Hand-over after the visit to the warehouse operator

They move roll cages and trolleys by hand and want a compact tugger: a mobile robot that finds a cart, couples to it without help, tows it and lets go. They run the machines themselves, and their own fitters repair them. We would build 150 a year.

**Work**
- Tow a 600 kg cart at 1.5 m/s on the level, and take it slowly up and down dry 5% ramps.
- Cross 10 mm door sills.
- Work 8 hours on a charge, and charge without staff. A machine with a flat battery must be recoverable on the spot.

**The carts, which stay as they are**
- The foremost member is a level cross rail of square steel tube, 25 to 50 mm. Its underside lies 130 to 195 mm above the floor.
- Carts are up to 800 mm wide and roll on their own castors.
- If power fails, the cart must stay coupled until someone releases it by hand.

**Size**
- At most 900 mm long, 700 mm wide and 600 mm high.
- It must turn on the spot, without a cart, in an aisle 1.1 m wide.
- At most 150 kg, for their loading lift.

**Surroundings**
- Indoors, among people on foot, to ISO 3691-4. Floors are washed, so the wheels throw spray.
- Staff must be able to read its state, start it and stop it at the machine.

**Upkeep**
- Tyres will wear. A fitter should change a wheel with hand tools and leave the covers on.

**Our side**
We are a metalworking shop that builds machines. At this volume we can't keep a hardened mould busy.

# The design

## What 600 kg asks of a light robot

I size for the limits: 600 kg of cart and 150 kg of robot, with a rolling resistance of 0.02.

- Level start at 0.3 m/s²: 750 × (0.196 + 0.3) = 372 N.
- 5% climb at 0.1 m/s²: 750 × (0.49 + 0.196 + 0.1) = 590 N.
- At the hook, the cart's share of that climb is 472 N. I design the coupler for 500 N.

The motors can supply this. Grip is harder, because the robot weighs a quarter of its cart. That decides the layout.

## Where the weight and the pull go

| Choice | Taken | Alternative | Why it loses |
|---|---|---|---|
| Drive | Two side wheels, steered by their speed difference | One steered drive wheel | With half of 150 kg on it, 590/736 needs a friction of 0.80 |
| Floor contact | Fixed drive wheels, casters on a rocking beam | Four wheels on a rigid frame | A hollow under one drive wheel takes its grip |
| Hold on the cart | Fixed hook and powered clamp | Plain hook | A slot for a 50 mm rail lets a 25 mm rail run 25 mm at every stop |
| Drawbar | Link floating between two hinges | Rigid level bar | 500 N at the lowest rail's 130 mm takes 500 × 130/193 = 337 N off the casters, more than I estimate they carry |

The casters sit in the nose and the coupler behind the axle. Two steel ballast blocks, 17 kg together, lie low between casters and axle, where they add grip.

## Drive wheels

The wheels are 344 mm across. Mounting a 10 mm sill needs a friction of about 0.36; a 200 mm wheel would need 0.48, with the cart's drag still to add.

Each wheel has a 2.39 N m servo and a 30:1 planetary gearbox: about 64 N m after losses. The climb takes 590 × 0.172/2 = 51 N m. At 1.5 m/s the wheel turns at 83 rpm and the motor at 2,500 of its 3,000 rpm. The spring brakes hold 2 × 1.3 × 30/0.172 = 453 N, against 368 N for 750 kg on the ramp.

A pair of 32008 taper roller bearings carries the wheel, so the gearbox sees torque only. The dished wheel core puts the tyre's mid-plane over the outer bearing.

## A coupler that lifts, grips and then sinks

**Lift.** The hook's tip is 125 mm high when down, so it passes under a 130 mm rail. A 110 mm stroke brings the drawbar's top to 185 mm, and the hook holds a rail up to 10 mm above that. The moving parts (about 14 kg, estimated) and 10 kg on the hook weigh 235 N; bush friction from the overhang adds about 180 N. The screw actuator gives 750 N. Two 20 mm rods guide it, held in the floor plate and, higher up, in a yoke between the side plates.

**Clamp.** Towing pulls on the steel hook. Braking pushes on two rubber pads, most on a descent: 600 × (0.49 + 0.1) = 354 N, against a self-locking screw of 1,500 N. Until sensors at both pads and at the hook see steel, the clamp is held to 140 N. A keeper lies over the rail in case the squeeze is lost.

**Float.** With the rail clamped, the lift drops 55 mm and the 213 mm link slopes 15 degrees, so the line of pull falls toward the casters. A 10 mm sill moves the front pin by up to 10 × (1 + 222/193) = 21.5 mm. Allowed for both ways, that slopes the link 9 to 21 degrees; with the frame's 3 degrees of tilt, its hinge uses 6 to 24 of its 27. On ramps the lift changes the slope, to keep load on the drive wheels.

**Swing.** Two 30205 bearings allow 52 degrees each way. There an 800 mm cart in tow still clears the tyre by about 9 mm, but by only 1 to 2 mm with the link at 21 degrees over a sill. A solenoid pin holds the coupler straight while docking and is drawn before the clamp closes.

## Pieces and processes

| Family | Material | Process and what it asks |
|---|---|---|
| Frame plates | S235 | Laser cut with locating tabs, welded; drive seats bored in line afterwards |
| Lift plate, swing plate, link, drawbar | S355 | Laser cut and tumbled; hinge parts reamed in line after welding |
| Hook | C45 | Laser cut, then drilled and tapped |
| Axles, swing shaft, rods | C45 | Turned; ground where bearings or bushes run |
| Hub housings | 6061-T6 | Turned from both ends |
| Wheel cores and treads | A356, rubber | Sand cast and turned; tread moulded on |
| Hood, skirt | ABS | Vacuum formed; needs draft and generous radii, but only a simple tool |
| Charging pocket, skirt stays | PA12 | Sintered from powder, without a mould |
| Bezel, light diffusers | PC, resin | Routed; printed |
| Rear and drawbar covers | DC01 | Laser cut; the drawbar's is bent |

Drives, actuators, bearings, casters, scanners, cameras, battery and most controls are bought; the board that drives the coupler is our own.

## Seeing, stopping and charging

A nose scanner looks out of a slot in the skirt. Two more stand on a mast from the frame, so a flexing hood can't tilt them. From 1.5 m/s, braking at 0.45 m/s² takes 1.5²/0.9 = 2.5 m. A 3 m field leaves 0.5 m, or 0.33 s, for response and scanner error, to be worked out before release. The wheels keep rolling and steering while they slow. The stop buttons also cut power to wheels, lift and clamp at standstill.

Contacts in the nose charge the robot at its dock. A socket in the rear cover takes a hand charger, which also runs the controls when the battery is flat. Shaft seals, a wall behind the casters and one inside each wheel arch hold off spray. The rear cover's air slots are open to it: a spray test must show if they need baffles.

Power and signal leads pass the shelf through two grommets. The coupler's leads bow over the swing axis, and the pad sensors' leads have a loop for the clamp's stroke.

## Building and repairing it

The welded frame takes the ballast, caster beam, servo drivers and bench-built drive units first. The lift slides in from behind and its rods drop in from above. Rear cover, battery, wired shelf, wheels, skirt and hood follow. The drawbar goes on last, with one pin.

Eight bolts free a wheel, which leaves sideways through its arch. The hub and motor leave the same way through a 110 mm seat, but their plugs lie deep under the shelf, so covers must come off first. The scanner plate overhangs the battery by 23 mm: the pack must be worked forward as it lifts, or the plate removed and levelled again.

## Check against the brief

| Target | Verdict |
|---|---|
| 900 × 700 × 600 mm | Met: 810 × 600 × 510 |
| Turn in 1.1 m | Met: the hook sweeps a 950 mm circle |
| 150 kg | About 120 kg estimated; to be weighed |
| 600 kg at 1.5 m/s | Met on torque: 32 of 64 N m; grip on a washed floor to be tested |
| 5% ramp | Torque met. Grip to be tested: at 120 kg the climb takes 566 N, with an estimated 990 N on the drive wheels, so a friction of 0.57; slowing downhill takes 425 N on 875 N, so 0.49. If the tyres slip, ballast must be added |
| 10 mm sills | Link travel met. From rest a full cart stays put: half its weight on 200 mm castors takes 0.48 × 2,943 = 1,413 N, and the coupler is designed for 500 N. The robot must back off and take a run, or the sill needs a ramp. The shock of a rolling crossing must be worked out, then tested |
| Rails and 800 mm carts | Rails met on geometry. To be tested: coupling on worn carts, and full swing over a sill, where an 800 mm cart clears the tyre by only 1 to 2 mm; if it touches, the swing's slot must be shortened |
| 8 hours | Open: 180 W × 8 h = 1,440 of 1,536 Wh, a thin margin, but rolling a full cart takes 720 × 0.196 × 1.5 = 212 W. The operator must give the share of towing, to size the battery before a test |
| Charging, flat battery | Contacts and socket are drawn; the dock and hand charger must still be added |
| Coupled without power | Met: both screws self-lock, and a 5 mm hexagon key winds the clamp open |
| Read, start and stop | Met: display, four buttons, two stop buttons |
| ISO 3691-4 | To be tested; the scanners must first be shown to reach performance level d |
| Wheel change, covers on | Met: eight M8 bolts, about 9 mm between tyre and arch |
| 150 a year, no hardened moulds | Met |

Two more weak spots stay open. The drive wheels have no springs, so the frame feels every sill: its welds need a fatigue sum. The coupler has no roll joint, so the 20 mm wide hook and the rubber pads must absorb a twisted floor; if a sum shows they can't, it needs one.

design.py (build123d, millimetres) builds the pieces and their assembly, and ends with product, the parts list, where each made piece names the folder of its shop programs. Its other words: bodies: what moves as one, the first standing still; joins: how the copies of a body hold; joints: a tree, each at 0 in the pose drawn; flexible: thin and springy; stops: copies that meet at the end of a range; couples: gears, screws, belts and cables; rolls: how it runs on the floor; cables: drawn only; order: each copy with the way it comes from, and how far; show: about six seconds of the product at work; along: threaded on before the wire is fixed; bends: pressed aside as the other moves; carries: the load of its use; yearly: how many are made in a year; spec: the ratings, loads, sizes and flows of such a product; drives: what moves each axis; tools: tool points with their payload; unit: two parts of one bought reducer or screw. Part 1 of 4:

FILE: design.py
"""Elfin 600E tugger: z up, the nose toward -y, the origin on the floor under the middle of the drive axle."""

import functools
import math

from build123d import *


# ---------------------------------------------------------------- envelope and skin
LENGTH, WIDTH, HEIGHT = 810, 600, 510
NOSE_Y, REAR_Y = -335, 200
SKIRT_Z, SEAM_Z, ROOF_Z = 44, 187, 445
SEAM_GAP = 0.8
HOOD_TAIL_Z = 260  # the hood ends here behind the wheels
HOOD_GATE = (440, 37, 12, 26)  # width, height, corner and depth of the cut-out that clears the coupler when it is raised and swung
WALL = 3  # formed ABS
DRAFT = 1.2  # of the hood's upright walls
NOSE_FLAT = 100  # half width of the flat nose
PLAN_ARCS = ((80, 24), (330, 18), (80, 46), (2000, 10))  # radius and turn of each arc from the nose to the rear
REAR_R, EDGE_R = 40, 15
BROW_Z, BROW_TILT = 279, 45  # the screen's face leaves the nose here
ARCH_X, ARCH_R = 297, 184  # lip of the wheel arch
FLARE_TILT, FLARE_BLEND, FLARE_ROOT_R = 25, 50, 216
CHEEK_TURN = 26  # the skirt leaves the third arc after this turn
CHEEK_ROWS = ((30, 246, 88), (44, 250, 86), (60, 261, 74), (80, 276, 56), (105, 289, 39), (135, 295, 28), (165, ARCH_X, FLARE_TILT), (200, ARCH_X, FLARE_TILT))  # z, x of the lip, heading there
CHEEK_RUNOUT, SKIRT_BACK_Y = 15, -80  # the formed blank runs on past the arch
PLINTH_BASE, PLINTH_TOP, PLINTH_Z = (170, 236), (90, 180), 461
PLINTH_R = 8
SLOT_LOW, SLOT_HIGH, SLOT_Y, SLOT_R = 107, 161, -262, 5  # scanner slot
LINER_T, LINER_HALF, LINER_BACK_HALF = 2, 219, 223
POCKET_W, POCKET_H, POCKET_Z, POCKET_DEEP, POCKET_WALL, POCKET_R = 96, 37, 71.5, 43, 2.5, 2  # charging pocket
POCKET_OPENING = (POCKET_W + 0.8, POCKET_H + 0.8, POCKET_R + 0.4)
POCKET_SCREWS = ((-24, -286), (24, -286))
CONTACTS, CONTACT_STUD = ((-22, -313), (22, -313)), 15  # in the pocket's ceiling
WINDOW_W, WINDOW_H, WINDOW_Z, WINDOW_LAP, RIM_T = 88, 23, 230, 2, 1
REAR_WINDOW_Z = 370  # docking camera
LIGHT_X, LIGHT_W, LIGHT_H, LIGHT_Z, LIGHT_R = 156, 132, 15, 219.5, 4
LIGHT_OPENING = (LIGHT_W + 0.6, LIGHT_H + 0.6, LIGHT_R + 0.3)
LIGHT_FACE, LIGHT_FLANGE, LIGHT_BACK = 0.2, 4, 6.5  # insets from the plan
BEZEL_W, BEZEL_H, BEZEL_T, BEZEL_R, BEZEL_EDGE, BEZEL_UP = 284, 128, 8, 18, 2.5, 118
SCREEN_W, SCREEN_H, SCREEN_BEVEL = 155, 86, 4
SCREEN_R = 2.5
GLASS_W, GLASS_H, GLASS_T = 164, 98, 3
GLASS_REBATE, INSERT_HOLE = (GLASS_W + 1, GLASS_H + 1, 3.5, GLASS_T + 0.2), (4, 5.2)  # the bezel's M3 inserts
DISPLAY_W, DISPLAY_H, DISPLAY_PLATE, DISPLAY_GAP = 190, 100, 1.5, 3  # back plate, and the room round it in the hood
DISPLAY_OPENING = (DISPLAY_W + 2 * DISPLAY_GAP, 80, 6)  # seen from above
DISPLAY_SCREWS = [(x, y) for x in (-89, 89) for y in (-40, 40)]
BEZEL_SCREWS = ((-125, 0), (125, 0))
BUTTONS = [(x, y) for x in (-115, 115) for y in (-32.5, 32.5)]
BUTTON_HOLE, STOP_HOLE = 19.2, 16.2  # standard 19 and 16 mm panel holes
STOPS = ((-191, -118), (191, -118))
STOP_RING_T = 1.5
ROOF_SCANNERS = ((0, -52), (0, 52))
NOSE_SCANNER_Y, NOSE_SCANNER_Z = -296, 112
SCANNER_FLANGE, SCANNER_FLANGE_T, SCANNER_PITCH, SCANNER_ROOT, SCANNER_TIP = 60, 2.5, 50, 53, 48
SCANNER_BODY, SCANNER_HOLE, SCANNER_BODY_H, SCANNER_PLATE, SCANNER_PLATE_T = 42, 43, 16, (90, 170), 6
SCANNER_OPENING = (SCANNER_FLANGE + 2, SCANNER_FLANGE + 2, 6)  # the roof scanners stand on a mast from the frame, and the hood only goes round them
MAST_PITCH, MAST_D, MAST_THREAD = (76, 64), 12, 14
BAND_END_Y = -240  # strips along the nose end here
RAIL_T, RAIL_W, RAIL_FROM, RAIL_TO = 10, 22, 56, 202  # bonded inside the skirt
SKIRT_SCREWS = ((80, -321), (142, -308), (188, -279))
BOSS_H, BOSS_W, BOSS_FROM = 36, 19, 166  # bonded inside the hood
BOSS_STUDS = ((180, -287), (202, -270))  # the hood's front snaps on ball studs in the nose deck, and only its rear is screwed
STUD_BALL, STUD_BALL_Z, STUD_THREAD, HOOD_SOCKET, SOCKET_SUNK = 8, 9, 7, (7.2, 12, 12), 3  # socket: throat, outside, length
STAY_H, STAY_X, STAY_FRONT_Y, STAY_END_Y = 14, 209, -256, -205  # bonded inside each cheek
STAY_SCREWS = ((222, -238), (224, -216))
HOOD_SCREW_X, HOOD_SCREW_Z = (-140, -60, 60, 140), 330  # in the rear wall

# ---------------------------------------------------------------- wheels and drives (stations are distances from the centre plane)
TYRE_R, TYRE_W, TYRE_EDGE = 172, 90, 3
AXLE_Z = TYRE_R
FACE_D, FACE_T = 305, 2
FACE_X = WIDTH / 2 - FACE_T
BOLT_CIRCLE, BOLT_COUNT, BOLT_POCKET, BOLT_SUNK = 135, 8, 15, 8
CAP_D, CAP_RING, CAP_SUNK = 82, 100, 6
SPOKE_SLOT_AT, SPOKE_SLOT_L, SPOKE_SLOT_W, SPOKE_SLOT_DEEP = 115, 57, 13, 6
WHEEL_WINDOW_IN, WHEEL_WINDOW_OUT, WHEEL_WINDOW_FOOT, WHEEL_WINDOW_TIP, WHEEL_WINDOW_R, WHEEL_WINDOW_DEEP = 88, 142, 44, 82, 13, 10
HUB_X, HUB_BOSS_D, WEB_T, WHEEL_SPIGOT = 279, 164, 15, 60
RIM_D, RIM_IN = 294, (278, 282)  # inside diameters at the web and at the open edge
AXLE_FLANGE_D, AXLE_FLANGE_T, AXLE_L, AXLE_SPIGOT_L, AXLE_BORE, AXLE_BORE_L, BROACH_BORE = 155, 10, 75, 7, 22, 40, 28
HUB_BEARING = (40, 68, 19, 19, 14.5, 6.6, 22, -114.3, 126.16)  # 32008: bore, outside, width, inner and outer ring, roller, count, cone apex, roller station
BEARING_FIT, CUP_FIT = 0.015, 0.025  # m6 on the journals and N7 in the housings
HUB_SEAL, HUB_NUT = (50, 72, 8), (40, 58, 9)  # DIN 3760 seal and KM8 nut
HUB_WASHER, TAB_WASHER_T, TAB_SLOT_R = (40, 50, 62, 6, 17.5), 1.25, 2  # DIN 5406 MB8: bore, ring, teeth, the inner tab's width and radius; its slot is 1 wider and deeper
RELIEF_UNDER = 3.5  # a thread's relief lies wholly under the bearing's cone, so that the tab washer sits on the full thread
HOUSING_X, HOUSING_L, HOUSING_D, HOUSING_SHOULDER = 198, 70, 92, (36, 42)
SEAT_D, HOUSING_FLANGE_D, HOUSING_FLANGE_T, HOUSING_CIRCLE = 110, 190, 10, 172  # the screws stand outside the axle's flange, so that a drive comes out from the side
GEARBOX_D, GEARBOX_L, GEARBOX_FLANGE_D, GEARBOX_FLANGE_T, GEARBOX_CIRCLE, GEAR_RATIO = 80, 70, 108, 10, 96, 30
MOTOR_W, STATOR_L, BRAKE_L, ENCODER_L = 80, 72, 32, 20
KEY_W, KEY_L, KEY_AT, KEY_FLOOR, KEYWAY_TO = 6, 28, 23, 7.5, 13.8  # DIN 6885 on the 22 mm shaft

# ---------------------------------------------------------------- frame, all
FLOOR_T, SIDE_T, CROSS_T, TAB_PLAY, FRAME_INSET = 6, 10, 8, 0.2, 5
FLOOR_Z = SKIRT_Z + FLOOR_T
SIDE_X, FRAME_FRONT, FRAME_REAR, FRAME_TOP = 193, -253, 126, 300
FRAME_HALF = SIDE_X + SIDE_T
SIDE_THREAD, HOUSING_THREAD, ROD_THREAD, GUIDE_THREAD, HOOK_THREAD, ENCODER_THREAD = 13, 12, 18, 10, 16, 8  # depths of blind threads
FLOOR_TABS, BULKHEAD_TABS, DECK_TABS, NOSE_TABS, TAB_L = (-90, 80), (200, 265), (-210, -125), (-110, 110), 30
RIB_Y, RIB_Z, RIB_TAB = -163, 108, 14  # rear face and lower edge of the caster rib
WELL_WALL_Y, WELL_WALL_T, WELL_WALL_TAB_X, WELL_GROMMET_Z = -136, 5, 55, 76  # rear face of the wall that keeps the casters' spray off the drivers
BULKHEAD_RELIEF = (48, 124)  # its lower edge rises to this height beside the pivot, over the rocking beam
YOKE_T, YOKE_FRONT, YOKE_REAR, YOKE_TAB_Y, YOKE_HOLE, YOKE_SLOT = 10, 44, 98, 68, 44, 38  # it leads the pull from the guide rods' tops into the side plates
YOKE_Z, SET_SCREW_L = FRAME_TOP - YOKE_T, 16
EYE_X, EYE_BOLT, EYE_HOLE = 178, (8, 13, 20, 36, 8), 28  # DIN 580 M8: thread, its length, collar, ring, wire; two in the yoke
SLING_AT, SLING_HOLE = (110, 278), 20  # the front slings hook into the bulkhead
SPLASH_T, SPLASH_Y, SPLASH_Z, SPLASH_SCREWS = 2, (-170, 160), (272, 436), [(y, 280) for y in (-70, 0, 70)]  # inner wall of each wheel arch
DECK_Z, DECK_END = 140, -60  # battery deck
DECK_TOP, NOSE_DECK_TOP = DECK_Z + CROSS_T, SLOT_HIGH + CROSS_T
TAIL_HALF, TAIL_END, ROLLER_Y, ROLLER_D, ROLLER_CLEAR, ROLLER_SCREW_X = 40, 195, 172, 20, 20, 24  # the roller stays clear at a change of grade of 8% and at a sill of 16
BALLAST_BLOCK, BALLAST_AT, BALLAST_SCREW_X, BALLAST_THREAD = (170, 80, 80), (103, -94), 50, 18  # all ballast lies low and between casters and axle, where it gives grip
SHELF_T, SHELF_FRONT, SHELF_LIP_HALF, SHELF_LIP_Z, SHELF_BEND = 5, -45, 170, 345, 7
SHELF_TOP = FRAME_TOP + SHELF_T
SHELF_HALF, SHELF_SCREW_Y, COVER_SCREW_Z = FRAME_HALF - 0.5, (-32, 42, 108), (80, 175, 270)
GROMMETS, GROMMET_HOLE = ((-140, 72), (140, 72)), 35
COVER_T, COVER_GATE_HALF, COVER_GATE_Z = 1.5, 84, 284
BRUSH_T, BRUSH_LAP, BRUSH_STEPS = 1.5, 10, ((53, 190), (25, 212))  # x of the bristles' tips from that height up: they wipe the lift plate and the swing housing, and let the leads through
FAN_AT, FAN_W, FAN_T, FAN_PITCH, GUARD_T = (138, 245), 80, 25, 71.5, 1  # it blows inward, over the drives, and the air that leaves by the gate keeps the dust out
SPEAKER_AT, SPEAKER_W, SPEAKER_PITCH, INLET_AT = (-138, 245), 52, 42, (-138, 150)
CHARGER_AT, CHARGER_SOCKET = (-165, 85), (20, 13, 24, 2.5, 8.5, 17)  # GX20 socket for a hand charger: thread, its length, flange, its thickness, depth behind the cover, bore

# ---------------------------------------------------------------- casters, all
CASTER_X, CASTER_Y, CASTER_H, CASTER_D, CASTER_TRAIL, CASTER_HOLES, WELL_R = 112, -223, 100, 75, 30, (61.5, 51.5), 75
BEAM_Y, BEAM_L, BEAM_W, BEAM_T, BEAM_CRANK, BEAM_ROCK = -208, 312, 69, 12, (55, 70), 3  # between the two x of BEAM_CRANK the beam is cranked forward to the casters
BLOCK_W, BLOCK_L, BLOCK_H, BLOCK_SCREWS = 56, 67, 24, (36, 40)
ROCK_Z = CASTER_H + BEAM_T + BLOCK_H / 2
ROCK_PIN, ROCK_BUSH = (12, 18, 90.5, 10, 1.25), (12, 18, 12, 24, 3)  # pin: shank, head, grip, groove, its width
BUFFER_D, BUFFER_H, BUFFER_X = 20, 20, 142

# ---------------------------------------------------------------- coupler, all
# The robot backs the hook under the cart's rail until the keeper's tip touches it, lifts the drawbar up to it, draws the lock pin, and only then clamps, so that the pin never leaves under load.
# With the wheels running free, the clamp draws the hook up to the rail. It has only 140 N, either way, unless the sensors at both pads and at the hook all see steel.
# The keeper then lies over the rail, and the gap from it to the hook is narrower than the rail: if the squeeze is lost the drawbar hangs on the keeper, and the robot stops. It tightens again at every halt.
# The lift goes TOW_DROP down, and the draw link floats between two pitch hinges: sills and ramps take no weight off the drive wheels, and the line of draft falls toward the casters.
# For a ramp the lift aims the link at the floor: 200 ahead of the casters to climb, 150 or more behind them to descend, so that the cart's pull or push loads the drive wheels.
# Without a cart the robot travels with the lift 30 up. It straightens up and locks before it lets go. Without power the clamp is wound open with a hexagon key, and the hook sinks clear of the rail.
PIVOT_Y, SWING, FLOAT, TOW_DROP, LIFT_STROKE, CLAMP_STROKE, LOCK_STROKE = 150, 52, 27, 55, 110, 50, 9  # the swing ends before an 800 wide cart meets a tyre
ROD_X, ROD_Y, ROD_D, ROD_SPIGOT, ROD_PLAY, ROD_WASHER_T = 80, 72, 20, (13, 4), 0.05, 4
LIFT_Z, LIFT_T = 82, 10  # lift plate when down
LIFT_TOP = LIFT_Z + LIFT_T
SLEEVE_D, SLEEVE_L, SLEEVE_FLANGE_D, SLEEVE_FLANGE_T, SLEEVE_CIRCLE, LIFT_BUSH = 32, 90, 56, 8, 44, (20, 23, 20)
CLEVIS_W, CLEVIS_L, CLEVIS_H, CLEVIS_SLOT, CLEVIS_BASE, CLEVIS_PIN_Z, CLEVIS_SCREW_Y = 36, 24, 34, 20.4, 12, 24, 7
CLEVIS_PIN, SHEAR_PIN, SHEAR_PIN_X, SHEAR_DEPTH = (8, 12, 36.2, 7, 1), (5, 20), 12.5, 8.5  # two spring pins take the clamp's thrust
ACTUATOR_DEAD, ACTUATOR_OFFSET, HAND_DRIVE = 105, 38, (29, 5)  # pin to pin less the stroke; tube to motor; the hand drive's station and key
ROD_FLATS = (16, 12)  # across the flats at an actuator's eye, and how far they run behind its pin
CROSSHEAD_T, EYE_OPENING, ROD_BLOCK_L, ROD_BLOCK_SCREW_X = 15, (25, 21, 1.5), 58, 21  # the rod block is as thick as the crosshead
LIFT_PIN_Z = LIFT_TOP + CROSSHEAD_T / 2
LIFT_EYE_Z = LIFT_PIN_Z + ACTUATOR_DEAD + 2 * LIFT_STROKE
CROSSHEAD_Z = LIFT_EYE_Z - CROSSHEAD_T / 2
SWING_BEARING = (25, 52, 16.25, 15, 13, 6.3, 16, -82.9, 93.2)  # 30205
SWING_SEAL, SWING_NUT, SWING_WASHER = (35, 52, 7), (25, 38, 7), (25, 32, 42, 5, 10.5)  # DIN 3760 seal, KM5 nut and MB5 washer
SWING_SPIGOT, SWING_SPIGOT_L, SWING_FLANGE_D, SWING_FLANGE_T, SWING_CIRCLE = 70, 6, 104, 8, 86
SWING_D, SWING_H, SWING_SHOULDER, ENCODER_CIRCLE = 68, 64, (18.25, 32), 60
SHAFT_FLANGE_D, SHAFT_FLANGE_T, SHAFT_CIRCLE, SHAFT_SPIGOT, SHAFT_SPIGOT_L, SHAFT_L, MAGNET_SEAT = 60, 10, 45, 20, 8, 78, (12.1, 6)
BAR_Z, BAR_T, SECTOR_R, SECTOR_TURN, STOP_R, LOCK_R, LOCK_TURN = 63, 12, 80, 100, 46, 68, 40  # swing plate; the turns count from straight ahead
BAR_TOP = BAR_Z + BAR_T
STOP_SLEEVE, LOCK_NOSE = (10.5, 20, 20.5), 15  # bore, outside, length; the lock's threaded nose
LOCK_HOLE, HOOK_SINK = 8.5, 17.9  # for the lock's 8 mm pin and ISO 10642 M8 heads
HOOK_END = NOSE_Y + LENGTH - PIVOT_Y  # from the pivot, as are the stations below
HOOK_T, HOOK_W, HOOK_H, HOOK_LEAD, HOOK_FOOT, HOOK_SCREWS = 12, 20, 50, 6, 66, (268, 302)  # takes cart rails of 25 to 50 square that lie 130 to 195 over the floor
HINGE_Z, HINGES, LINK_H, LINK_T, LINK_WEB, LINK_WEB_T, LINK_TABS = 49, (72, 285), 28, 8, (91, 255), 6, (125, 230)  # the draw link: its two pins, and the stations of its web and the web's tabs
LINK_LOW, DRAWBAR_Z = HINGE_Z - LINK_H / 2, HINGE_Z + LINK_H / 2
LINK_WEB_Z, DRAWBAR_TOP = DRAWBAR_Z - LINK_WEB_T, DRAWBAR_Z + BAR_T
EAR_T, PIN_WINDOW, TOE_L = 10, 14, 10  # lugs and ears are equally thick, and their toes stop on the link's web
NECK_HALF, FORK_HALF = BLOCK_L / 2 - EAR_T, BLOCK_L / 2 + ROCK_BUSH[4] + 0.5  # both hinges share the caster beam's pin and bushes
BAR_HALF, BAR_LEAD_HOLE = 81, ((-54, 165), 12)  # the drawbar is the floor of its cover; the hook sensor's lead comes up through it
SECTOR_ROWS = ((NECK_HALF, 21), (NECK_HALF, 60))  # half width, station; lifted by hand, the drawbar's nose stops on this end
BAR_ROWS = ((NECK_HALF - 1.5, 65), (NECK_HALF - 1.5, 104), (BAR_HALF, 118), (BAR_HALF, 266), (36, 272), (36, HOOK_END - HOOK_T - 4))
LUG_CORNERS = ((87, 78), (22, 78), (22, 58), (50, 58), (56, 52), (56, 42), (63, LINK_LOW), (86, LINK_LOW), (LINK_WEB[0] + TOE_L, 45))  # station, height
EAR_CORNERS = ((297, LINK_LOW), (BAR_ROWS[-1][1], 51), (BAR_ROWS[-1][1], DRAWBAR_Z), (LINK_WEB[1] + 2, DRAWBAR_Z))
CLAMP_EYE, CLAMP_Z = 77, DRAWBAR_TOP + CLEVIS_PIN_Z
PAD_BAR_AT = CLAMP_EYE + ACTUATOR_DEAD + CLAMP_STROKE
PAD_BAR_L, PAD_BAR_T, PIN_NOTCH, PAD_X, PAD_W, PAD_T, SENSOR_X, SENSOR_DROP = 176, 20, 16, 74, 28, 6, 33, 6
HOOK_SENSOR, HOOK_SENSOR_FACE, HOOK_SENSOR_HOLES, HOOK_SENSOR_BACK = (8, 40), 5, (10, 28), 1  # square and length; top to the face's middle; its screws below that; set back from the hook's face
KEEPER_H, KEEPER_T, KEEPER_W, KEEPER_REACH, KEEPER_SCREW_X, KEEPER_THREAD = 62, 6, 56, 10, 18, 14  # its underside clears the thickest, highest rail; it reaches past the pads
CLAMP_ROD_X, CLAMP_ROD_L, CLAMP_ROD_SEAT, CLAMP_ROD_FIT, CLAMP_BUSH, ROD_END_HOLE = 66, 93, PAD_BAR_T, 0.035, (16, 18, 15), 20.5  # the rods bear the steering moment, and are pressed in flush at their full diameter
GUIDE_AT, GUIDE_W, GUIDE_L, GUIDE_H, GUIDE_SADDLE, GUIDE_SCREW_PITCH, GUIDE_SINK = 200, 160, 38, 50, (88, 6), (106, 22), 13.5  # one block carries both rods; its saddle clears the actuator and the sensors
SHROUD_FROM, SHROUD_TO, SHROUD_H, SHROUD_T, SHROUD_BEND, SHROUD_SCREWS = 122, 219, 58, 1.5, 2, (135, 200)  # low enough to pass under the hood at full float and swing
JAW_GUARD_FROM, JAW_GUARD_TO, JAW_GUARD_GAP, JAW_GUARD_TONGUE = 162, 221.5, 1, 130  # it slides over the cover, so that no gap opens behind the pad bar

# ---------------------------------------------------------------- electrics, all
BATTERY, BATTERY_Y, BATTERY_GRIP = (320, 158, 190), -141, (100, 26, 25)  # a recessed handle in each end
TRAY_T, TRAY_HALF, TRAY_LIP, STRAP_T, STRAP_W, STRAP_SCREW_X, STRAP_SCREW_Y = 2, 190, 16, 3, 48, 179, 12
STRAP_PAD, STRAP_GAP = (300, 40, 5), 3.5  # foam, squeezed by 30%
DRIVER, DRIVERS = (110, 76, 30), ((-120, -10), (120, -10))  # case sizes and places
CONVERTER, CONVERTERS = (76, 48, 28), ((-27, -5), (27, -5))
RESISTOR, RESISTOR_AT = (130, 40, 20), (-42, 272)
COMPUTER, COMPUTER_AT = (120, 86, 50), (-118, 2)
IMU, IMU_AT = (30, 30, 14), (0, -22)
CASE_LUG, CASE_LUG_T, SOCKET = 10, 2, (18, 12, 7)  # a socket is narrower where its row is full
DRIVER_SOCKETS = (("chopper", "link", "motor", "encoder"), ("supply", "control", "bus in", "bus out"))  # rows of keyed sockets, one lead each
COMPUTER_SOCKETS = (("supply", "battery", "bus", "network", "speaker", "front camera", "display", "rear camera", "inertial sensor"),)
CONVERTER_SOCKETS, ONE_SOCKET = (("out", "in"),), (("lead",),)
BOARD, BOARD_AT, BOARD_T, BOARD_HOLES, BOARD_SCREW_HOLE, STANDOFF_H = (120, 84), (118, 2), 1.6, (110, 74), 3.2, 10
BOARD_PLUGS = {"supply": (40, -33), "stop": (26, -33), "bus": (10, -33), "dock": (-6, -33), "button": (-18, -33), "left light": (-30, -33), "right light": (-42, -33), "cart": (-52, -12),
               "lift": (-39, 33), "clamp": (-16, 33), "lock": (5, 33), "fan": (20, 33), "angle": (38, 33), "left rail": (50, 21), "right rail": (50, 10), "hook": (50, -1)}
POWER_PITCH = 3.96  # JST VH; the supply's plug has two ways, and the stop loop takes the outer ones of three
DIN_X, DIN_Y, DIN_L, DIN_SCREW_X, DIN_H = 119, 140, 150, 50, 7.5  # EN 60715 top-hat rail 35 x 7.5
BREAKER_X, FUSES_X, CONTACTOR_X, SAFETY_X, ROUTER_X, TERMINALS_X, DIODE_X = 175, 138, (101, 64), -68, -106, -139, -175
# Units on the rail: width, shoulder, height, front terminals, rear terminals. A pole of breaker or contactor runs from its front terminal to its rear one.
BREAKER = (36, 45, 68, ("plus", "minus"), ("plus", "minus"))
CONTACTOR = (36, 45, 60, ("coil", "24 V", "48 V"), ("coil", "24 V", "48 V"))  # the coil's plug, with the mirror contact, fits from either side
FUSES = (36, 40, 56, ("to 24 V", "to 12 V", "drive return", "drives"), ("minus", "plus", "charge return", "charge"))
DIODE = (36, 45, 60, ("signal", "socket", "dock minus", "dock plus"), ("spare", "spare", "minus", "plus"))
SAFETY = (45, 80, 108, ("right driver", "left driver", "nose scanner", "right stop", "reset", "release", "left stop"), ("supply", "network", "spare", "roof scanner", "coil 2", "coil 1", "cart"))
ROUTER = (30, 70, 92, ("computer", "front scanner", "rear scanner"), ("safety", "spare", "supply"))
TERMINALS = (34, 30, 42, ("board", "in"), ("safety", "router"))
CAMERA, CAMERA_SCREW_X, FRONT_CAMERA_Y, REAR_CAMERA_Y = (90, 25, 25), 22.5, -302, 163  # back faces
BRACKET_W, BRACKET_T, BRACKET_SCREW_X, FRONT_BRACKET_Z, REAR_BRACKET_Y = 70, 2, 22, 276, 138

CENTRE_HOLE = 2.4  # depth of the 60 degree centre in the pins
EDGE_BREAK, CORNER_R = 0.3, 2  # on the cut edges and corners of the large plates that a hand meets; small ones are tumbled
PITCH = {3: 0.5, 4: 0.7, 5: 0.8, 6: 1, 8: 1.25, 10: 1.5}
CLEAR = {3: 3.4, 4: 4.5, 5: 5.5, 6: 6.6, 8: 9, 10: 11}
LEFT, RIGHT, AFT, FORE, UP, DOWN = (1, 0, 0), (-1, 0, 0), (0, 1, 0), (0, -1, 0), (0, 0, 1), (0, 0, -1)
ON_BASE, HANGING = (Align.CENTER, Align.CENTER, Align.MIN), (Align.CENTER, Align.CENTER, Align.MAX)
SIDES = (1, -1)


def sin(degrees):
    return math.sin(math.radians(degrees))


def cos(degrees):
    return math.cos(math.radians(degrees))


def tan(degrees):
    return math.tan(math.radians(degrees))


def drafted(z):
    """How far the hood's wall has leant in at that height."""
    return (z - SEAM_Z) * tan(DRAFT)


def nose_plane(z):
    return Plane((0, NOSE_Y + drafted(z), z), LEFT, (0, -cos(DRAFT), sin(DRAFT)))


def rear_plane(z):
    return Plane((0, REAR_Y - drafted(z), z), RIGHT, (0, cos(DRAFT), sin(DRAFT)))


BROW = Plane((0, NOSE_Y + BEZEL_UP * cos(BROW_TILT), BROW_Z + BEZEL_UP * sin(BROW_TILT)), LEFT, (0, -sin(BROW_TILT), cos(BROW_TILT)))


def both(points):
    """The points and their mirror images across the centre plane."""
    return [(side * x, y) for side in SIDES for x, y in points]


def grid(across, along, at=(0, 0)):
    return [(at[0] + x * across / 2, at[1] + y * along / 2) for x in (-1, 1) for y in (-1, 1)]


def circle(d, count, start=0, at=(0, 0)):
    return [(at[0] + d / 2 * cos(start + 360 * k / count), at[1] + d / 2 * sin(start + 360 * k / count)) for k in range(count)]


def lugs(case, at=(0, 0), turned=False):
    """Screw places of a bought case with a lug at each end."""
    long, wide = case[0] + CASE_LUG, case[1] - 16
    return grid(wide, long, at) if turned else grid(long, wide, at)


def holes(points, d):
    """Round holes in the sketch that is being drawn."""
    with Locations(*points):
        Circle(d / 2, mode=Mode.SUBTRACT)


def tapped(places, d, depth):
    """Blind threads down the places' -z, drilled three pitches deeper."""
    with Locations(*places):
        Cylinder(d / 2, depth, align=HANGING, mode=Mode.SUBTRACT)
        Cylinder((d - PITCH[d]) / 2, depth + 3 * PITCH[d], align=HANGING, mode=Mode.SUBTRACT)


def seat(point, way, across=None):
    """A place with its z along way."""
    return (Plane(point, across, way) if across else Plane(origin=point, z_dir=way)).location


def half_section(*points):
    """Half section of a round piece about z, from (diameter, z) corners."""
    with BuildSketch(Plane.XZ) as section:
        Polygon(*[(d / 2, z) for d, z in points], align=None)
    return section.sketch


def fold_section(path, thickness, radius):
    """Section of a bent sheet: path is its underside in x and z, and the metal lies to its left."""
    ways = [(Vector(b) - Vector(a)).normalized() for a, b in zip(path, path[1:])]
    normals = [Vector(-way.Y, way.X) for way in ways]
    mitres = [normals[0], *((a + b) / (1 + a.dot(b)) for a, b in zip(normals, normals[1:])), normals[-1]]
    under = [Vector(point) for point in path]
    upper = [point + mitre * thickness for point, mitre in zip(under, mitres)]
    with BuildSketch(Plane.XZ) as section:
        Polygon(*under, *upper[::-1], align=None)
        for k in range(1, len(path) - 1):
            inner, outer = (upper[k], under[k]) if ways[k - 1].cross(ways[k]).Z > 0 else (under[k], upper[k])
            fillet(section.vertices().sort_by_distance(inner)[0], radius)
            fillet(section.vertices().sort_by_distance(outer)[0], radius + thickness)
    return section.sketch


# ================================================================ skin
@functools.cache
def plan(inset):
    """The body's outline at the seam, drawn in by inset."""
    with BuildSketch() as outline:
        with BuildLine():
            edge = Line((0, NOSE_Y + inset), (NOSE_FLAT, NOSE_Y + inset))
            for radius, turn in PLAN_ARCS:
                edge = JernArc(edge @ 1, edge % 1, radius - inset, turn)
            heading = sum(turn for _, turn in PLAN_ARCS)
            run = (REAR_Y - inset - (edge @ 1).Y - (REAR_R - inset) * (1 + cos(heading))) / sin(heading)
            edge = Line(edge @ 1, edge @ 1 + (edge % 1) * run)
            edge = JernArc(edge @ 1, edge % 1, REAR_R - inset, 180 - heading)
            Line(edge @ 1, (0, REAR_Y - inset))
            mirror(about=Plane.YZ)
        make_face()
    return outline.sketch


def band(outer, inner, x0, x1):
    """A strip along the left of the nose, between two insets."""
    with BuildSketch() as strip:
        add(plan(outer))
        add(plan(inner), mode=Mode.SUBTRACT)
        with Locations((x0, BAND_END_Y)):
            Rectangle(x1 - x0, 200, align=(Align.MIN, Align.MAX), mode=Mode.INTERSECT)
    return strip.sketch


@functools.cache
def hood_form(inset, foot, reach):
    """The hood as a solid, drawn in by inset, from the height foot up, with its arches out to reach."""
    lip = ARCH_R - (reach - ARCH_X) * tan(FLARE_TILT) - inset / cos(FLARE_TILT)
    root = reach - (FLARE_ROOT_R - inset - lip) / tan(FLARE_TILT)
    run_in = [2 * inset * math.tan(math.atan2(PLINTH_Z - ROOF_Z, (base - top) / 2) / 2) for base, top in zip(PLINTH_BASE, PLINTH_TOP)]
    with BuildPart() as form:
        extrude(Pos(0, 0, AXLE_Z) * plan(inset + drafted(AXLE_Z)), amount=ROOF_Z - inset - AXLE_Z, taper=DRAFT)
        split(bisect_by=BROW.offset(-inset), keep=Keep.BOTTOM)
        fillet(set(form.faces().filter_by(BROW)[0].edges() + form.faces().sort_by(Axis.Z)[-1].edges()), EDGE_R - inset)
        with BuildSketch(Plane.XY.offset(AXLE_Z)) as flare:
            Polygon((-reach, 0), (reach, 0), (reach, lip), (root, FLARE_ROOT_R - inset), (-root, FLARE_ROOT_R - inset), (-reach, lip), align=None)
            fillet(flare.vertices().group_by(Axis.Y)[-1], FLARE_BLEND - inset)
        revolve(axis=Axis((0, 0, AXLE_Z), LEFT), revolution_arc=180)
        split(bisect_by=Plane.XY.offset(AXLE_Z + 2), keep=Keep.TOP)
        roots = [e for cone in form.faces().filter_by(GeomType.CONE).sort_by(lambda face: abs(face.center().X))[-2:] for e in cone.edges()]
        fillet([e for e in roots if e.geom_type == GeomType.BSPLINE and e.center().Y < 0 and e.center().Z > SEAM_Z], FLARE_BLEND + inset)
        split(bisect_by=Plane.XY.offset(foot), keep=Keep.TOP)
        for z, size in ((ROOF_Z, PLINTH_BASE), (PLINTH_Z, PLINTH_TOP)):
            with BuildSketch(Plane.XY.offset(z - inset)):
                RectangleRounded(size[0] - run_in[0], size[1] - run_in[1], PLINTH_R - run_in[0] / 2)
        loft()
    return form.part


def hood_room():
    return hood_form(WALL, SEAM_Z - 8, ARCH_X + 8)


def make_hood():
    with BuildPart() as hood:
        add(hood_form(0, SEAM_Z, ARCH_X))
        add(hood_room(), mode=Mode.SUBTRACT)
        with Locations((0, REAR_Y, HOOD_TAIL_Z)):
            Box(WIDTH + 20, 2 * REAR_Y, HOOD_TAIL_Z, align=HANGING, mode=Mode.SUBTRACT)
        with BuildSketch(Plane(BROW.origin, LEFT, UP)):
            RectangleRounded(*DISPLAY_OPENING)
        extrude(amount=DISPLAY_H / 2, both=True, mode=Mode.SUBTRACT)
        with BuildSketch(BROW):
            for places, d in ((BUTTONS, BUTTON_HOLE), (BEZEL_SCREWS, CLEAR[3])):
                with Locations(*places):
                    Circle(d / 2)
        extrude(amount=2 * WALL, both=True, mode=Mode.SUBTRACT)
        with BuildSketch(Plane.XZ.offset(-NOSE_Y)):
            with Locations((0, WINDOW_Z)):
                SlotOverall(WINDOW_W, WINDOW_H)
            with Locations(*both([(LIGHT_X, LIGHT_Z)])):
                RectangleRounded(*LIGHT_OPENING)
        extrude(amount=-85, mode=Mode.SUBTRACT)
        with BuildSketch(Plane.XZ.offset(-REAR_Y)):
            with Locations((0, REAR_WINDOW_Z)):
                SlotOverall(WINDOW_W, WINDOW_H)
            with Locations((0, HOOD_TAIL_Z)):
                RectangleRounded(HOOD_GATE[0], 2 * HOOD_GATE[1], HOOD_GATE[2])
        extrude(amount=HOOD_GATE[3], mode=Mode.SUBTRACT)
        with BuildSketch(rear_plane(HOOD_SCREW_Z)):
            with Locations(*[(x, 0) for x in HOOD_SCREW_X]):
                Circle(CLEAR[5] / 2)
        extrude(amount=2 * WALL, both=True, mode=Mode.SUBTRACT)
        with BuildSketch(Plane.XY.offset(ROOF_Z - 2 * WALL)):
            with Locations(*STOPS):
                Circle(STOP_HOLE / 2)
            with Locations(*ROOF_SCANNERS):
                RectangleRounded(*SCANNER_OPENING)
        extrude(amount=30, mode=Mode.SUBTRACT)
    return hood.part


def nose_line(inset):
    """The skirt's left half from the middle of the nose to the cheek, and its last arc."""
    with BuildLine() as line:
        edge = Line((0, NOSE_Y + inset), (NOSE_FLAT, NOSE_Y + inset))
        for radius, turn in (*PLAN_ARCS[:2], (PLAN_ARCS[2][0], CHEEK_TURN)):
            edge = JernArc(edge @ 1, edge % 1, radius - inset, turn)
    return line.edges(), edge


@functools.cache
def skirt_form(inset):
    """The skirt as a solid, drawn in by inset: its cheeks flare to the arches at the seam and fade toward the floor."""
    start, (nose, inner_start) = nose_line(0)[1], nose_line(inset)
    curves = []
    for z, x, heading in CHEEK_ROWS:
        way = Vector(cos(heading), sin(heading))
        lip = Vector(x, -math.sqrt(ARCH_R**2 - (z - AXLE_Z) ** 2))
        curves.append(Pos(0, 0, z) * Edge.make_spline([start @ 1, lip + way * CHEEK_RUNOUT], tangents=[start % 1, way]))
    cheek = Shell.make_loft([Wire(curve) for curve in curves]).face()
    with BuildPart() as form:
        for curve, (z, _, _) in zip(curves, CHEEK_ROWS):
            points = [inner_start @ 1]
            for spot in curve.positions([k / 8 for k in range(1, 9)]):
                normal = cheek.normal_at(spot)
                level = Vector(normal.X, normal.Y) * math.copysign(1, normal.X)
                points.append(Vector(spot.X, spot.Y) - level * inset / level.length**2)
            with BuildSketch(Plane.XY.offset(z)):
                with BuildLine():
                    add(nose)
                    add(Edge.make_spline(points, parameters=list(range(len(points)))))
                    Polyline(points[-1], (points[-1].X + 3, SKIRT_BACK_Y + inset), (0, SKIRT_BACK_Y + inset))
                    mirror(about=Plane.YZ)
                make_face()
        loft()
    return form.part


def make_skirt():
    with BuildPart() as skirt:
        add(skirt_form(0))
        add(skirt_form(WALL), mode=Mode.SUBTRACT)
        split(bisect_by=Plane.XY.offset(SKIRT_Z), keep=Keep.TOP)
        split(bisect_by=Plane.XY.offset(SEAM_Z - SEAM_GAP), keep=Keep.BOTTOM)
        with Locations((0, 0, AXLE_Z)):
            Cylinder(ARCH_R, WIDTH + 100, rotation=(0, 90, 0), mode=Mode.SUBTRACT)
        split(bisect_by=Plane.XZ.offset(120), keep=Keep.TOP)
        with BuildSketch(Plane.YZ):
            with Locations((SLOT_Y - 50, (SLOT_LOW + SLOT_HIGH) / 2)):
                RectangleRounded(100, SLOT_HIGH - SLOT_LOW, SLOT_R)
        extrude(amount=WIDTH / 2, both=True, mode=Mode.SUBTRACT)
        with BuildSketch(Plane.XZ.offset(-NOSE_Y)):
            with Locations((0, POCKET_Z)):
                RectangleRounded(*POCKET_OPENING)
        extrude(amount=2 * WALL, both=True, mode=Mode.SUBTRACT)
    return skirt.part


# A bent sheet's x runs aft and its y to the robot's right, unless its function says otherwise.
LINER_PATH = ((NOSE_Y, SLOT_LOW - LINER_T), (SLOT_Y + LINER_T, SLOT_LOW - LINER_T), (SLOT_Y + LINER_T, SLOT_HIGH - 0.5))


def make_slot_liner():
    with BuildPart() as liner:
        extrude(fold_section(LINER_PATH, LINER_T, SLOT_R), amount=LINER_HALF, both=True)
        extrude(Rot(0, 0, -90) * plan(WALL + 0.05), amount=SEAM_Z, mode=Mode.INTERSECT)
        with Locations((SLOT_Y + LINER_T / 2, 0, LINER_PATH[-1][1])):
            Box(LINER_T, 2 * LINER_BACK_HALF, SLOT_HIGH - SLOT_LOW - SLOT_R - 5, align=HANGING)
    return liner.part


def make_skirt_rail():
    with BuildPart() as rail:
        with BuildSketch():
            add(band(WALL + 0.05, WALL + RAIL_W, RAIL_FROM, RAIL_TO))
            holes(SKIRT_SCREWS, 6)
        extrude(amount=RAIL_T)
    return rail.part


def make_left_cheek_stay():
    with BuildPart() as stay:
        with BuildSketch(Plane.XY.offset(SLOT_HIGH)):
            with Locations((STAY_X, STAY_FRONT_Y)):
                Rectangle(ARCH_X - STAY_X, STAY_END_Y - STAY_FRONT_Y, align=Align.MIN)
            holes(STAY_SCREWS, CLEAR[5] + 0.3)
        extrude(amount=-STAY_H)
        add(skirt_form(WALL + 0.05), mode=Mode.INTERSECT)
    return stay.part


def make_right_cheek_stay():
    with BuildPart() as stay:
        mirror(make_left_cheek_stay(), about=Plane.YZ)
    return stay.part


def make_hood_boss():
    face = WALL + drafted(NOSE_DECK_TOP + BOSS_H)
    with BuildPart() as boss:
        with BuildSketch():
            add(band(face, face + BOSS_W, BOSS_FROM, ARCH_X))
            holes(BOSS_STUDS, HOOD_SOCKET[1])
        extrude(amount=BOSS_H)
    return boss.part


def make_charging_pocket():
    """Origin on the floor under the axle, as the robot's."""
    with BuildPart() as pocket:
        with BuildSketch(Plane.XZ.offset(-NOSE_Y)):
            with Locations((0, POCKET_Z)):
                RectangleRounded(POCKET_W, POCKET_H, POCKET_R)
        extrude(amount=-POCKET_DEEP)
        with Locations((0, POCKET_SCREWS[0][1] - 6, FLOOR_Z)):
            Box(64, 26, 10, align=ON_BASE)
        with Locations((0, NOSE_Y, POCKET_Z)):
            Box(POCKET_W - 2 * POCKET_WALL, 2 * (POCKET_DEEP - POCKET_WALL), POCKET_H - 2 * POCKET_WALL, mode=Mode.SUBTRACT)
        with Locations(*[(x, y, POCKET_Z + POCKET_H / 2) for x, y in CONTACTS]):
            Cylinder(CLEAR[6] / 2, 10, mode=Mode.SUBTRACT)
        with Locations(*[(x, y, FLOOR_Z) for x, y in POCKET_SCREWS]):
            Cylinder(2.5, 10, align=ON_BASE, mode=Mode.SUBTRACT)
    return pocket.part


def make_charging_contact():
    with BuildPart() as contact:
        revolve(half_section((0, -3), (18, -3), (20, -2), (20, 0), (6, 0), (6, CONTACT_STUD - 0.6), (4.8, CONTACT_STUD), (0, CONTACT_STUD)), Axis.Z)  # M6 stud
    return contact.part


def make_bezel():
    with BuildPart() as bezel:
        with BuildSketch():
            RectangleRounded(BEZEL_W, BEZEL_H, BEZEL_R)
            RectangleRounded(SCREEN_W, SCREEN_H, SCREEN_R, mode=Mode.SUBTRACT)
        extrude(amount=BEZEL_T)
        chamfer(bezel.faces().sort_by(Axis.Z)[-1].outer_wire().edges(), BEZEL_EDGE)
        chamfer(bezel.faces().sort_by(Axis.Z)[-1].inner_wires()[0].edges(), SCREEN_BEVEL)
        with BuildSketch():
            RectangleRounded(*GLASS_REBATE[:3])
        extrude(amount=GLASS_REBATE[3], mode=Mode.SUBTRACT)
        with Locations(*BUTTONS):
            Hole(BUTTON_HOLE / 2)
        with Locations(*DISPLAY_SCREWS, *BEZEL_SCREWS):
            Cylinder(INSERT_HOLE[0] / 2, INSERT_HOLE[1], align=ON_BASE, mode=Mode.SUBTRACT)
    return bezel.part


def light_outline(margin):
    with BuildSketch(Plane.XZ.offset(-NOSE_Y)) as outline:
        with Locations((LIGHT_X, 0)):
            RectangleRounded(LIGHT_W + 2 * margin, LIGHT_H + 2 * margin, LIGHT_R + margin)
    return outline.sketch


def make_light_diffuser():
    with BuildPart() as diffuser:
        extrude(band(LIGHT_FLANGE, LIGHT_BACK, 0, ARCH_X), amount=LIGHT_H, both=True)
        extrude(light_outline(4), amount=-100, mode=Mode.INTERSECT)
        with BuildPart():
            extrude(band(LIGHT_FACE, LIGHT_FLANGE, 0, ARCH_X), amount=LIGHT_H, both=True)
            extrude(light_outline(0), amount=-100, mode=Mode.INTERSECT)
    return diffuser.part


def make_window_rim():
    with BuildPart() as rim:
        with BuildSketch():
            SlotOverall(WINDOW_W + 2 * WINDOW_LAP, WINDOW_H + 2 * WINDOW_LAP)
            SlotOverall(WINDOW_W - 2 * WINDOW_LAP, WINDOW_H - 2 * WINDOW_LAP, mode=Mode.SUBTRACT)
        extrude(amount=RIM_T)
    return rim.part


def make_window_pane():
    with BuildPart() as pane:
        with BuildSketch():
            SlotOverall(WINDOW_W - 1, WINDOW_H - 1)
        extrude(amount=2)
    return pane.part


ROOF_SCANNER_SCREWS = [place for at in ROOF_SCANNERS for place in grid(SCANNER_PITCH, SCANNER_PITCH, at)]
MAST_POSTS, SCANNER_PLATE_Z = grid(*MAST_PITCH), PLINTH_Z - STANDOFF_H - SCANNER_PLATE_T
MAST_L = SCANNER_PLATE_Z - SHELF_TOP


def make_scanner_plate():
    with BuildPart() as plate:
        with BuildSketch():
            RectangleRounded(*SCANNER_PLATE, 6)
            holes(ROOF_SCANNERS, SCANNER_HOLE)
            holes(ROOF_SCANNER_SCREWS, 3)
            holes(MAST_POSTS, CLEAR[5])
        extrude(amount=SCANNER_PLATE_T)
    return plate.part


def make_mast_post():
    with BuildPart() as post:
        revolve(half_section((0, 0), (MAST_D - 1, 0), (MAST_D, 0.5), (MAST_D, MAST_L - 0.5), (MAST_D - 1, MAST_L), (0, MAST_L)), Axis.Z)
        tapped([seat((0, 0, 0), DOWN), seat((0, 0, MAST_L), UP)], 5, MAST_THREAD)
    return post.part


def make_stop_backing_ring():
    with BuildPart() as ring:
        with BuildSketch():
            Circle(24)
            Circle(STOP_HOLE / 2, mode=Mode.SUBTRACT)
        extrude(amount=STOP_RING_T)
    return ring.part


# ================================================================ frame
SIDE_MID = SIDE_X + SIDE_T / 2
RIB_TAB_Z = RIB_Z + 4 + RIB_TAB / 2
FLOOR_CASE_SCREWS = [place for at in DRIVERS for place in lugs(DRIVER, at)] + [place for at in CONVERTERS for place in lugs(CONVERTER, at, True)]
STRAP_SCREWS = grid(2 * STRAP_SCREW_X, 2 * STRAP_SCREW_Y, (0, BATTERY_Y))
NOSE_SCANNER_SCREWS = grid(SCANNER_PITCH, SCANNER_PITCH, (0, NOSE_SCANNER_Y))
RODS = both([(ROD_X, ROD_Y)])
EYES = both([(EYE_X, ROD_Y)])
BALLAST_SCREWS = both([(BALLAST_AT[0] + side * BALLAST_SCREW_X, BALLAST_AT[1]) for side in SIDES])


def make_floor_plate():
    with BuildPart() as plate:
        with BuildSketch() as outline:
            add(plan(FRAME_INSET))
            with Locations((0, FRAME_REAR)):
                Rectangle(2 * FRAME_HALF, LENGTH, align=(Align.CENTER, Align.MAX), mode=Mode.INTERSECT)
                Rectangle(2 * TAIL_HALF, TAIL_END - FRAME_REAR, align=(Align.CENTER, Align.MIN))
            fillet(outline.vertices().filter_by(lambda v: abs(abs(v.X) - TAIL_HALF) < 1 and v.Y > 0), 10)
            holes(both([(CASTER_X, CASTER_Y)]), 2 * WELL_R)
            with Locations((0, BEAM_Y - 4)):
                Rectangle(2 * CASTER_X, BEAM_W + 40, mode=Mode.SUBTRACT)
            with Locations(*both([(FRAME_HALF, y) for y in FLOOR_TABS])):
                Rectangle(2 * (SIDE_T + TAB_PLAY), TAB_L + 2 * TAB_PLAY, mode=Mode.SUBTRACT)
            fillet(outline.vertices().filter_by(lambda v: abs(v.X) > FRAME_HALF - 1), CORNER_R)
            with Locations(*both([(WELL_WALL_TAB_X, WELL_WALL_Y - WELL_WALL_T / 2)])):
                Rectangle(TAB_L + 2 * TAB_PLAY, WELL_WALL_T + 2 * TAB_PLAY, mode=Mode.SUBTRACT)
            holes(RODS, ROD_SPIGOT[0])
            holes(both(SKIRT_SCREWS), CLEAR[5])
            holes(POCKET_SCREWS, CLEAR[4])
            holes(BALLAST_SCREWS, CLEAR[10])
            holes(FLOOR_CASE_SCREWS, 4)
            holes(both([(ROLLER_SCREW_X, ROLLER_Y)]), 5)
        extrude(amount=FLOOR_T)
    return plate.part

def make_side_plate():
    """x runs aft and y up."""
    with BuildPart() as plate:
        with BuildSketch():
            with Locations((FRAME_FRONT, FLOOR_Z)):
                Rectangle(FRAME_REAR - FRAME_FRONT, FRAME_TOP - FLOOR_Z, align=Align.MIN)
            with Locations(*[(y, FLOOR_Z) for y in FLOOR_TABS]):
                Rectangle(TAB_L, 2 * FLOOR_T)
            with Locations(*[(FRAME_FRONT, z) for z in BULKHEAD_TABS]):
                Rectangle(2 * (CROSS_T + TAB_PLAY), TAB_L + 2 * TAB_PLAY, mode=Mode.SUBTRACT)
            with Locations(*[(y, DECK_Z + CROSS_T / 2) for y in DECK_TABS]):
                Rectangle(TAB_L + 2 * TAB_PLAY, CROSS_T + 2 * TAB_PLAY, mode=Mode.SUBTRACT)
            with Locations((RIB_Y - CROSS_T / 2, RIB_TAB_Z)):
                Rectangle(CROSS_T + 2 * TAB_PLAY, RIB_TAB + 2 * TAB_PLAY, mode=Mode.SUBTRACT)
            with Locations((YOKE_TAB_Y, FRAME_TOP)):
                Rectangle(TAB_L + 2 * TAB_PLAY, 2 * YOKE_T, mode=Mode.SUBTRACT)
            holes([(0, AXLE_Z)], SEAT_D)
            holes(circle(HOUSING_CIRCLE, 6, 0, (0, AXLE_Z)), 8)
            holes(lugs(RESISTOR, RESISTOR_AT) + SPLASH_SCREWS, 4)
        extrude(amount=SIDE_T)
        tapped([seat((y, FRAME_TOP, SIDE_T / 2), AFT) for y in SHELF_SCREW_Y], 5, SIDE_THREAD)
        tapped([seat((FRAME_REAR, z, SIDE_T / 2), LEFT) for z in COVER_SCREW_Z], 5, SIDE_THREAD)
    return plate.part


def make_bulkhead():
    """x runs left and y up, as in all the plates that stand across the robot."""
    with BuildPart() as plate:
        with BuildSketch():
            half = [(BULKHEAD_RELIEF[0] - 8, RIB_Z), BULKHEAD_RELIEF, (SIDE_X, BULKHEAD_RELIEF[1]), (SIDE_X, FRAME_TOP)]
            Polygon(*half, *[(-x, y) for x, y in half[::-1]], align=None)
            with Locations(*[(0, z) for z in BULKHEAD_TABS]):
                Rectangle(2 * FRAME_HALF, TAB_L)
            with Locations(*[(x, SLOT_HIGH + CROSS_T / 2) for x in NOSE_TABS]):
                Rectangle(TAB_L + 2 * TAB_PLAY, CROSS_T + 2 * TAB_PLAY, mode=Mode.SUBTRACT)
            holes([(0, ROCK_Z)], ROCK_PIN[0])
            holes(both([SLING_AT]), SLING_HOLE)
            holes(both([(BRACKET_SCREW_X, FRONT_BRACKET_Z)]), 4)
        extrude(amount=CROSS_T)
    return plate.part


def make_caster_rib():
    with BuildPart() as rib:
        with BuildSketch():
            with Locations((0, RIB_Z)):
                Rectangle(2 * SIDE_X, DECK_Z - RIB_Z, align=(Align.CENTER, Align.MIN))
            with Locations((0, RIB_TAB_Z)):
                Rectangle(2 * FRAME_HALF, RIB_TAB)
            holes([(0, ROCK_Z)], ROCK_PIN[0])
        extrude(amount=CROSS_T)
    return rib.part


def make_caster_wall():
    """The caster beam's pin goes in through its upper hole."""
    with BuildPart() as wall:
        with BuildSketch():
            with Locations((0, FLOOR_Z)):
                Rectangle(2 * SIDE_X, DECK_Z - FLOOR_Z, align=(Align.CENTER, Align.MIN))
            with Locations(*both([(WELL_WALL_TAB_X, FLOOR_Z)])):
                Rectangle(TAB_L, 2 * FLOOR_T)
            holes([(0, ROCK_Z)], ROCK_PIN[1] + 2)
            holes([(0, WELL_GROMMET_Z)], GROMMET_HOLE)
        extrude(amount=WELL_WALL_T)
    return wall.part


def make_rod_yoke():
    """The lift actuator comes in through the slot from the rear; a set screw takes up each rod's play."""
    with BuildPart() as yoke:
        with BuildSketch():
            with Locations((0, YOKE_FRONT)):
                Rectangle(2 * SIDE_X, YOKE_REAR - YOKE_FRONT, align=(Align.CENTER, Align.MIN))
            with Locations((0, YOKE_TAB_Y)):
                Rectangle(2 * FRAME_HALF, TAB_L)
            with Locations(*GROMMETS):
                Circle(YOKE_HOLE / 2 + YOKE_T)
            with Locations((0, (ROD_Y + FRAME_REAR) / 2)):
                SlotCenterToCenter(FRAME_REAR - ROD_Y, YOKE_SLOT, rotation=90, mode=Mode.SUBTRACT)
            holes(GROMMETS, YOKE_HOLE)
            holes(RODS, ROD_D)
            holes(EYES, EYE_BOLT[0])
        extrude(amount=YOKE_T)
        with Locations(*[seat((x, y, YOKE_T / 2), AFT) for x, y in RODS]):
            Cylinder(3, YOKE_REAR - ROD_Y, align=ON_BASE, mode=Mode.SUBTRACT)
    return yoke.part


def make_splash_wall():
    """x runs aft and y up; the step clears the rear cover."""
    (front, rear), (low, high) = SPLASH_Y, SPLASH_Z
    with BuildPart() as wall:
        with BuildSketch() as outline:
            Polygon((front, low), (FRAME_REAR - 1, low), (FRAME_REAR - 1, FRAME_TOP), (rear, FRAME_TOP), (rear, high), (front, high), align=None)
            fillet(outline.vertices().group_by(Axis.Y)[-1], 20)
            fillet(outline.vertices().filter_by(lambda v: v.Y < FRAME_TOP + 1), 2)
            holes(SPLASH_SCREWS, CLEAR[4])
        extrude(amount=SPLASH_T)
    return wall.part


def make_battery_deck():
    with BuildPart() as deck:
        with BuildSketch():
            with Locations((0, DECK_END)):
                Rectangle(2 * SIDE_X, DECK_END - FRAME_FRONT - CROSS_T, align=(Align.CENTER, Align.MAX))
            with Locations(*[(0, y) for y in DECK_TABS]):
                Rectangle(2 * FRAME_HALF, TAB_L)
            holes(STRAP_SCREWS + both([(BUFFER_X, CASTER_Y)]), 6)
        extrude(amount=CROSS_T)
    return deck.part


def make_nose_deck():
    """Its underside is the ceiling of the scanner slot; it carries the hood, and its ears the skirt's cheeks."""
    with BuildPart() as deck:
        with BuildSketch():
            add(plan(FRAME_INSET))
            with Locations((0, STAY_END_Y)):
                Rectangle(WIDTH, LENGTH, align=(Align.CENTER, Align.MAX), mode=Mode.INTERSECT)
            with Locations((0, FRAME_FRONT)):
                Rectangle(2 * (FRAME_HALF + TAB_PLAY), 100, align=(Align.CENTER, Align.MIN), mode=Mode.SUBTRACT)
            with Locations(*[(x, FRAME_FRONT) for x in NOSE_TABS]):
                Rectangle(TAB_L, 2 * CROSS_T)
            holes([(0, NOSE_SCANNER_Y)], SCANNER_ROOT + 2)
            holes(NOSE_SCANNER_SCREWS, 3)
            holes(both(STAY_SCREWS + BOSS_STUDS), 5)
        extrude(amount=CROSS_T)
    return deck.part


def make_ballast_block():
    with BuildPart() as block:
        Box(*BALLAST_BLOCK, align=ON_BASE)
        tapped([seat((side * BALLAST_SCREW_X, 0, 0), DOWN) for side in SIDES], 10, BALLAST_THREAD)
    return block.part


SHELF_PATH = ((SHELF_FRONT, FRAME_TOP), (REAR_Y - WALL - drafted(FRAME_TOP), FRAME_TOP), (REAR_Y - WALL - drafted(SHELF_LIP_Z), SHELF_LIP_Z))
SHELF_SCREWS = both([(SIDE_MID, y) for y in SHELF_SCREW_Y])
DIN_SCREWS = both([(DIN_X + x, DIN_Y) for x in (-DIN_SCREW_X, DIN_SCREW_X)])
SHELF_CASE_SCREWS = lugs(COMPUTER, COMPUTER_AT) + lugs(IMU, IMU_AT)
BOARD_SCREWS = grid(*BOARD_HOLES, BOARD_AT)
REAR_BRACKET_SCREWS = both([(BRACKET_SCREW_X, REAR_BRACKET_Y)])


def make_shelf():
    with BuildPart() as shelf:
        extrude(fold_section(SHELF_PATH, SHELF_T, SHELF_BEND), amount=SHELF_LIP_HALF, both=True)
        with BuildSketch(Plane((0, 0, FRAME_TOP), FORE, UP)):
            half = [(SHELF_HALF, SHELF_FRONT), (SHELF_HALF, DIN_Y + 24), (SHELF_LIP_HALF, DIN_Y + 30)]
            Polygon(*half, *[(-x, y) for x, y in half[::-1]], align=None)
        extrude(amount=SHELF_T)
        with BuildSketch(Plane((0, 0, FRAME_TOP), FORE, UP)):
            with Locations((ACTUATOR_OFFSET / 2, ROD_Y)):
                RectangleRounded(ACTUATOR_OFFSET + 50, 50, 12)
            with Locations(*both([(FRAME_HALF, y) for y in SHELF_SCREW_Y])):
                SlotCenterToCenter(SIDE_T, CLEAR[5])
            for places, d in ((RODS, ROD_D + 2), (GROMMETS, GROMMET_HOLE), (EYES, EYE_HOLE), (MAST_POSTS, CLEAR[5]), (DIN_SCREWS, 5), (SHELF_CASE_SCREWS + REAR_BRACKET_SCREWS, 4), (BOARD_SCREWS, 3)):
                with Locations(*places):
                    Circle(d / 2)
        extrude(amount=SHELF_T, mode=Mode.SUBTRACT)
        with Locations(*[seat((REAR_Y - drafted(HOOD_SCREW_Z), x, HOOD_SCREW_Z), (cos(DRAFT), 0, sin(DRAFT))) for x in HOOD_SCREW_X]):
            Cylinder(2.5, 12, align=HANGING, mode=Mode.SUBTRACT)
    return shelf.part


COVER_SCREWS = both([(SIDE_MID, z) for z in COVER_SCREW_Z])


def make_rear_cover():
    with BuildPart() as cover:
        with BuildSketch():
            with Locations((0, (FLOOR_Z + FRAME_TOP) / 2)):
                RectangleRounded(2 * FRAME_HALF + 4, FRAME_TOP - FLOOR_Z - 1, 3)
            with Locations((0, 0)):
                RectangleRounded(2 * COVER_GATE_HALF, 2 * COVER_GATE_Z, 12, mode=Mode.SUBTRACT)
            for at, wide, rows in ((FAN_AT, FAN_W - 18, 8), (INLET_AT, FAN_W - 18, 10), (SPEAKER_AT, SPEAKER_W - 20, 5)):
                with Locations(at), GridLocations(0, 8, 1, rows):
                    SlotOverall(wide, 4, mode=Mode.SUBTRACT)
            holes(COVER_SCREWS, CLEAR[5])
            holes(grid(FAN_PITCH, FAN_PITCH, FAN_AT), CLEAR[4])
            holes(grid(SPEAKER_PITCH, SPEAKER_PITCH, SPEAKER_AT), CLEAR[3])
            holes([CHARGER_AT], CHARGER_SOCKET[0] + TAB_PLAY)
        extrude(amount=COVER_T)
    return cover.part


TRAY_SIDE = BATTERY[1] / 2 + TRAY_T + 1
TRAY_PATH = ((-TRAY_SIDE, TRAY_LIP), (-TRAY_SIDE, 0), (TRAY_SIDE, 0), (TRAY_SIDE, TRAY_LIP))
STRAP_SIDE, STRAP_H = BATTERY[0] / 2 + 1.5, BATTERY[2] + STRAP_GAP
STRAP_PATH = ((-TRAY_HALF, 0), (-STRAP_SIDE, 0), (-STRAP_SIDE, STRAP_H), (STRAP_SIDE, STRAP_H), (STRAP_SIDE, 0), (TRAY_HALF, 0))


def make_battery_tray():
    with BuildPart() as tray:
        extrude(fold_section(TRAY_PATH, TRAY_T, TRAY_T), amount=TRAY_HALF, both=True)
        with GridLocations(2 * STRAP_SCREW_Y, 2 * STRAP_SCREW_X, 2, 2):
            Hole(CLEAR[6] / 2)
    return tray.part


def make_battery_strap():
    """x runs across the robot."""
    with BuildPart() as strap:
        extrude(fold_section(STRAP_PATH, STRAP_T, STRAP_T), amount=STRAP_W / 2, both=True)
        with GridLocations(2 * STRAP_SCREW_X, 2 * STRAP_SCREW_Y, 2, 2):
            Hole(CLEAR[6] / 2)
    return strap.part


FRONT_BRACKET_PATH = ((FRONT_CAMERA_Y + BRACKET_T, WINDOW_Z - 12), (FRONT_CAMERA_Y + BRACKET_T, WINDOW_Z + 24), (FRAME_FRONT, WINDOW_Z + 24), (FRAME_FRONT, FRONT_BRACKET_Z + 10))
REAR_BRACKET_PATH = ((REAR_BRACKET_Y - 10, SHELF_TOP), (REAR_CAMERA_Y, SHELF_TOP), (REAR_CAMERA_Y, REAR_WINDOW_Z + 12))


def make_front_camera_bracket():
    with BuildPart() as bracket:
        extrude(fold_section(FRONT_BRACKET_PATH, BRACKET_T, BRACKET_T), amount=BRACKET_W / 2, both=True)
        with BuildSketch(Plane.YZ):
            for place, d in (((CAMERA_SCREW_X, WINDOW_Z), CLEAR[3]), ((BRACKET_SCREW_X, FRONT_BRACKET_Z), CLEAR[4])):
                with Locations(*both([place])):
                    Circle(d / 2)
        extrude(amount=NOSE_Y, mode=Mode.SUBTRACT)
    return bracket.part
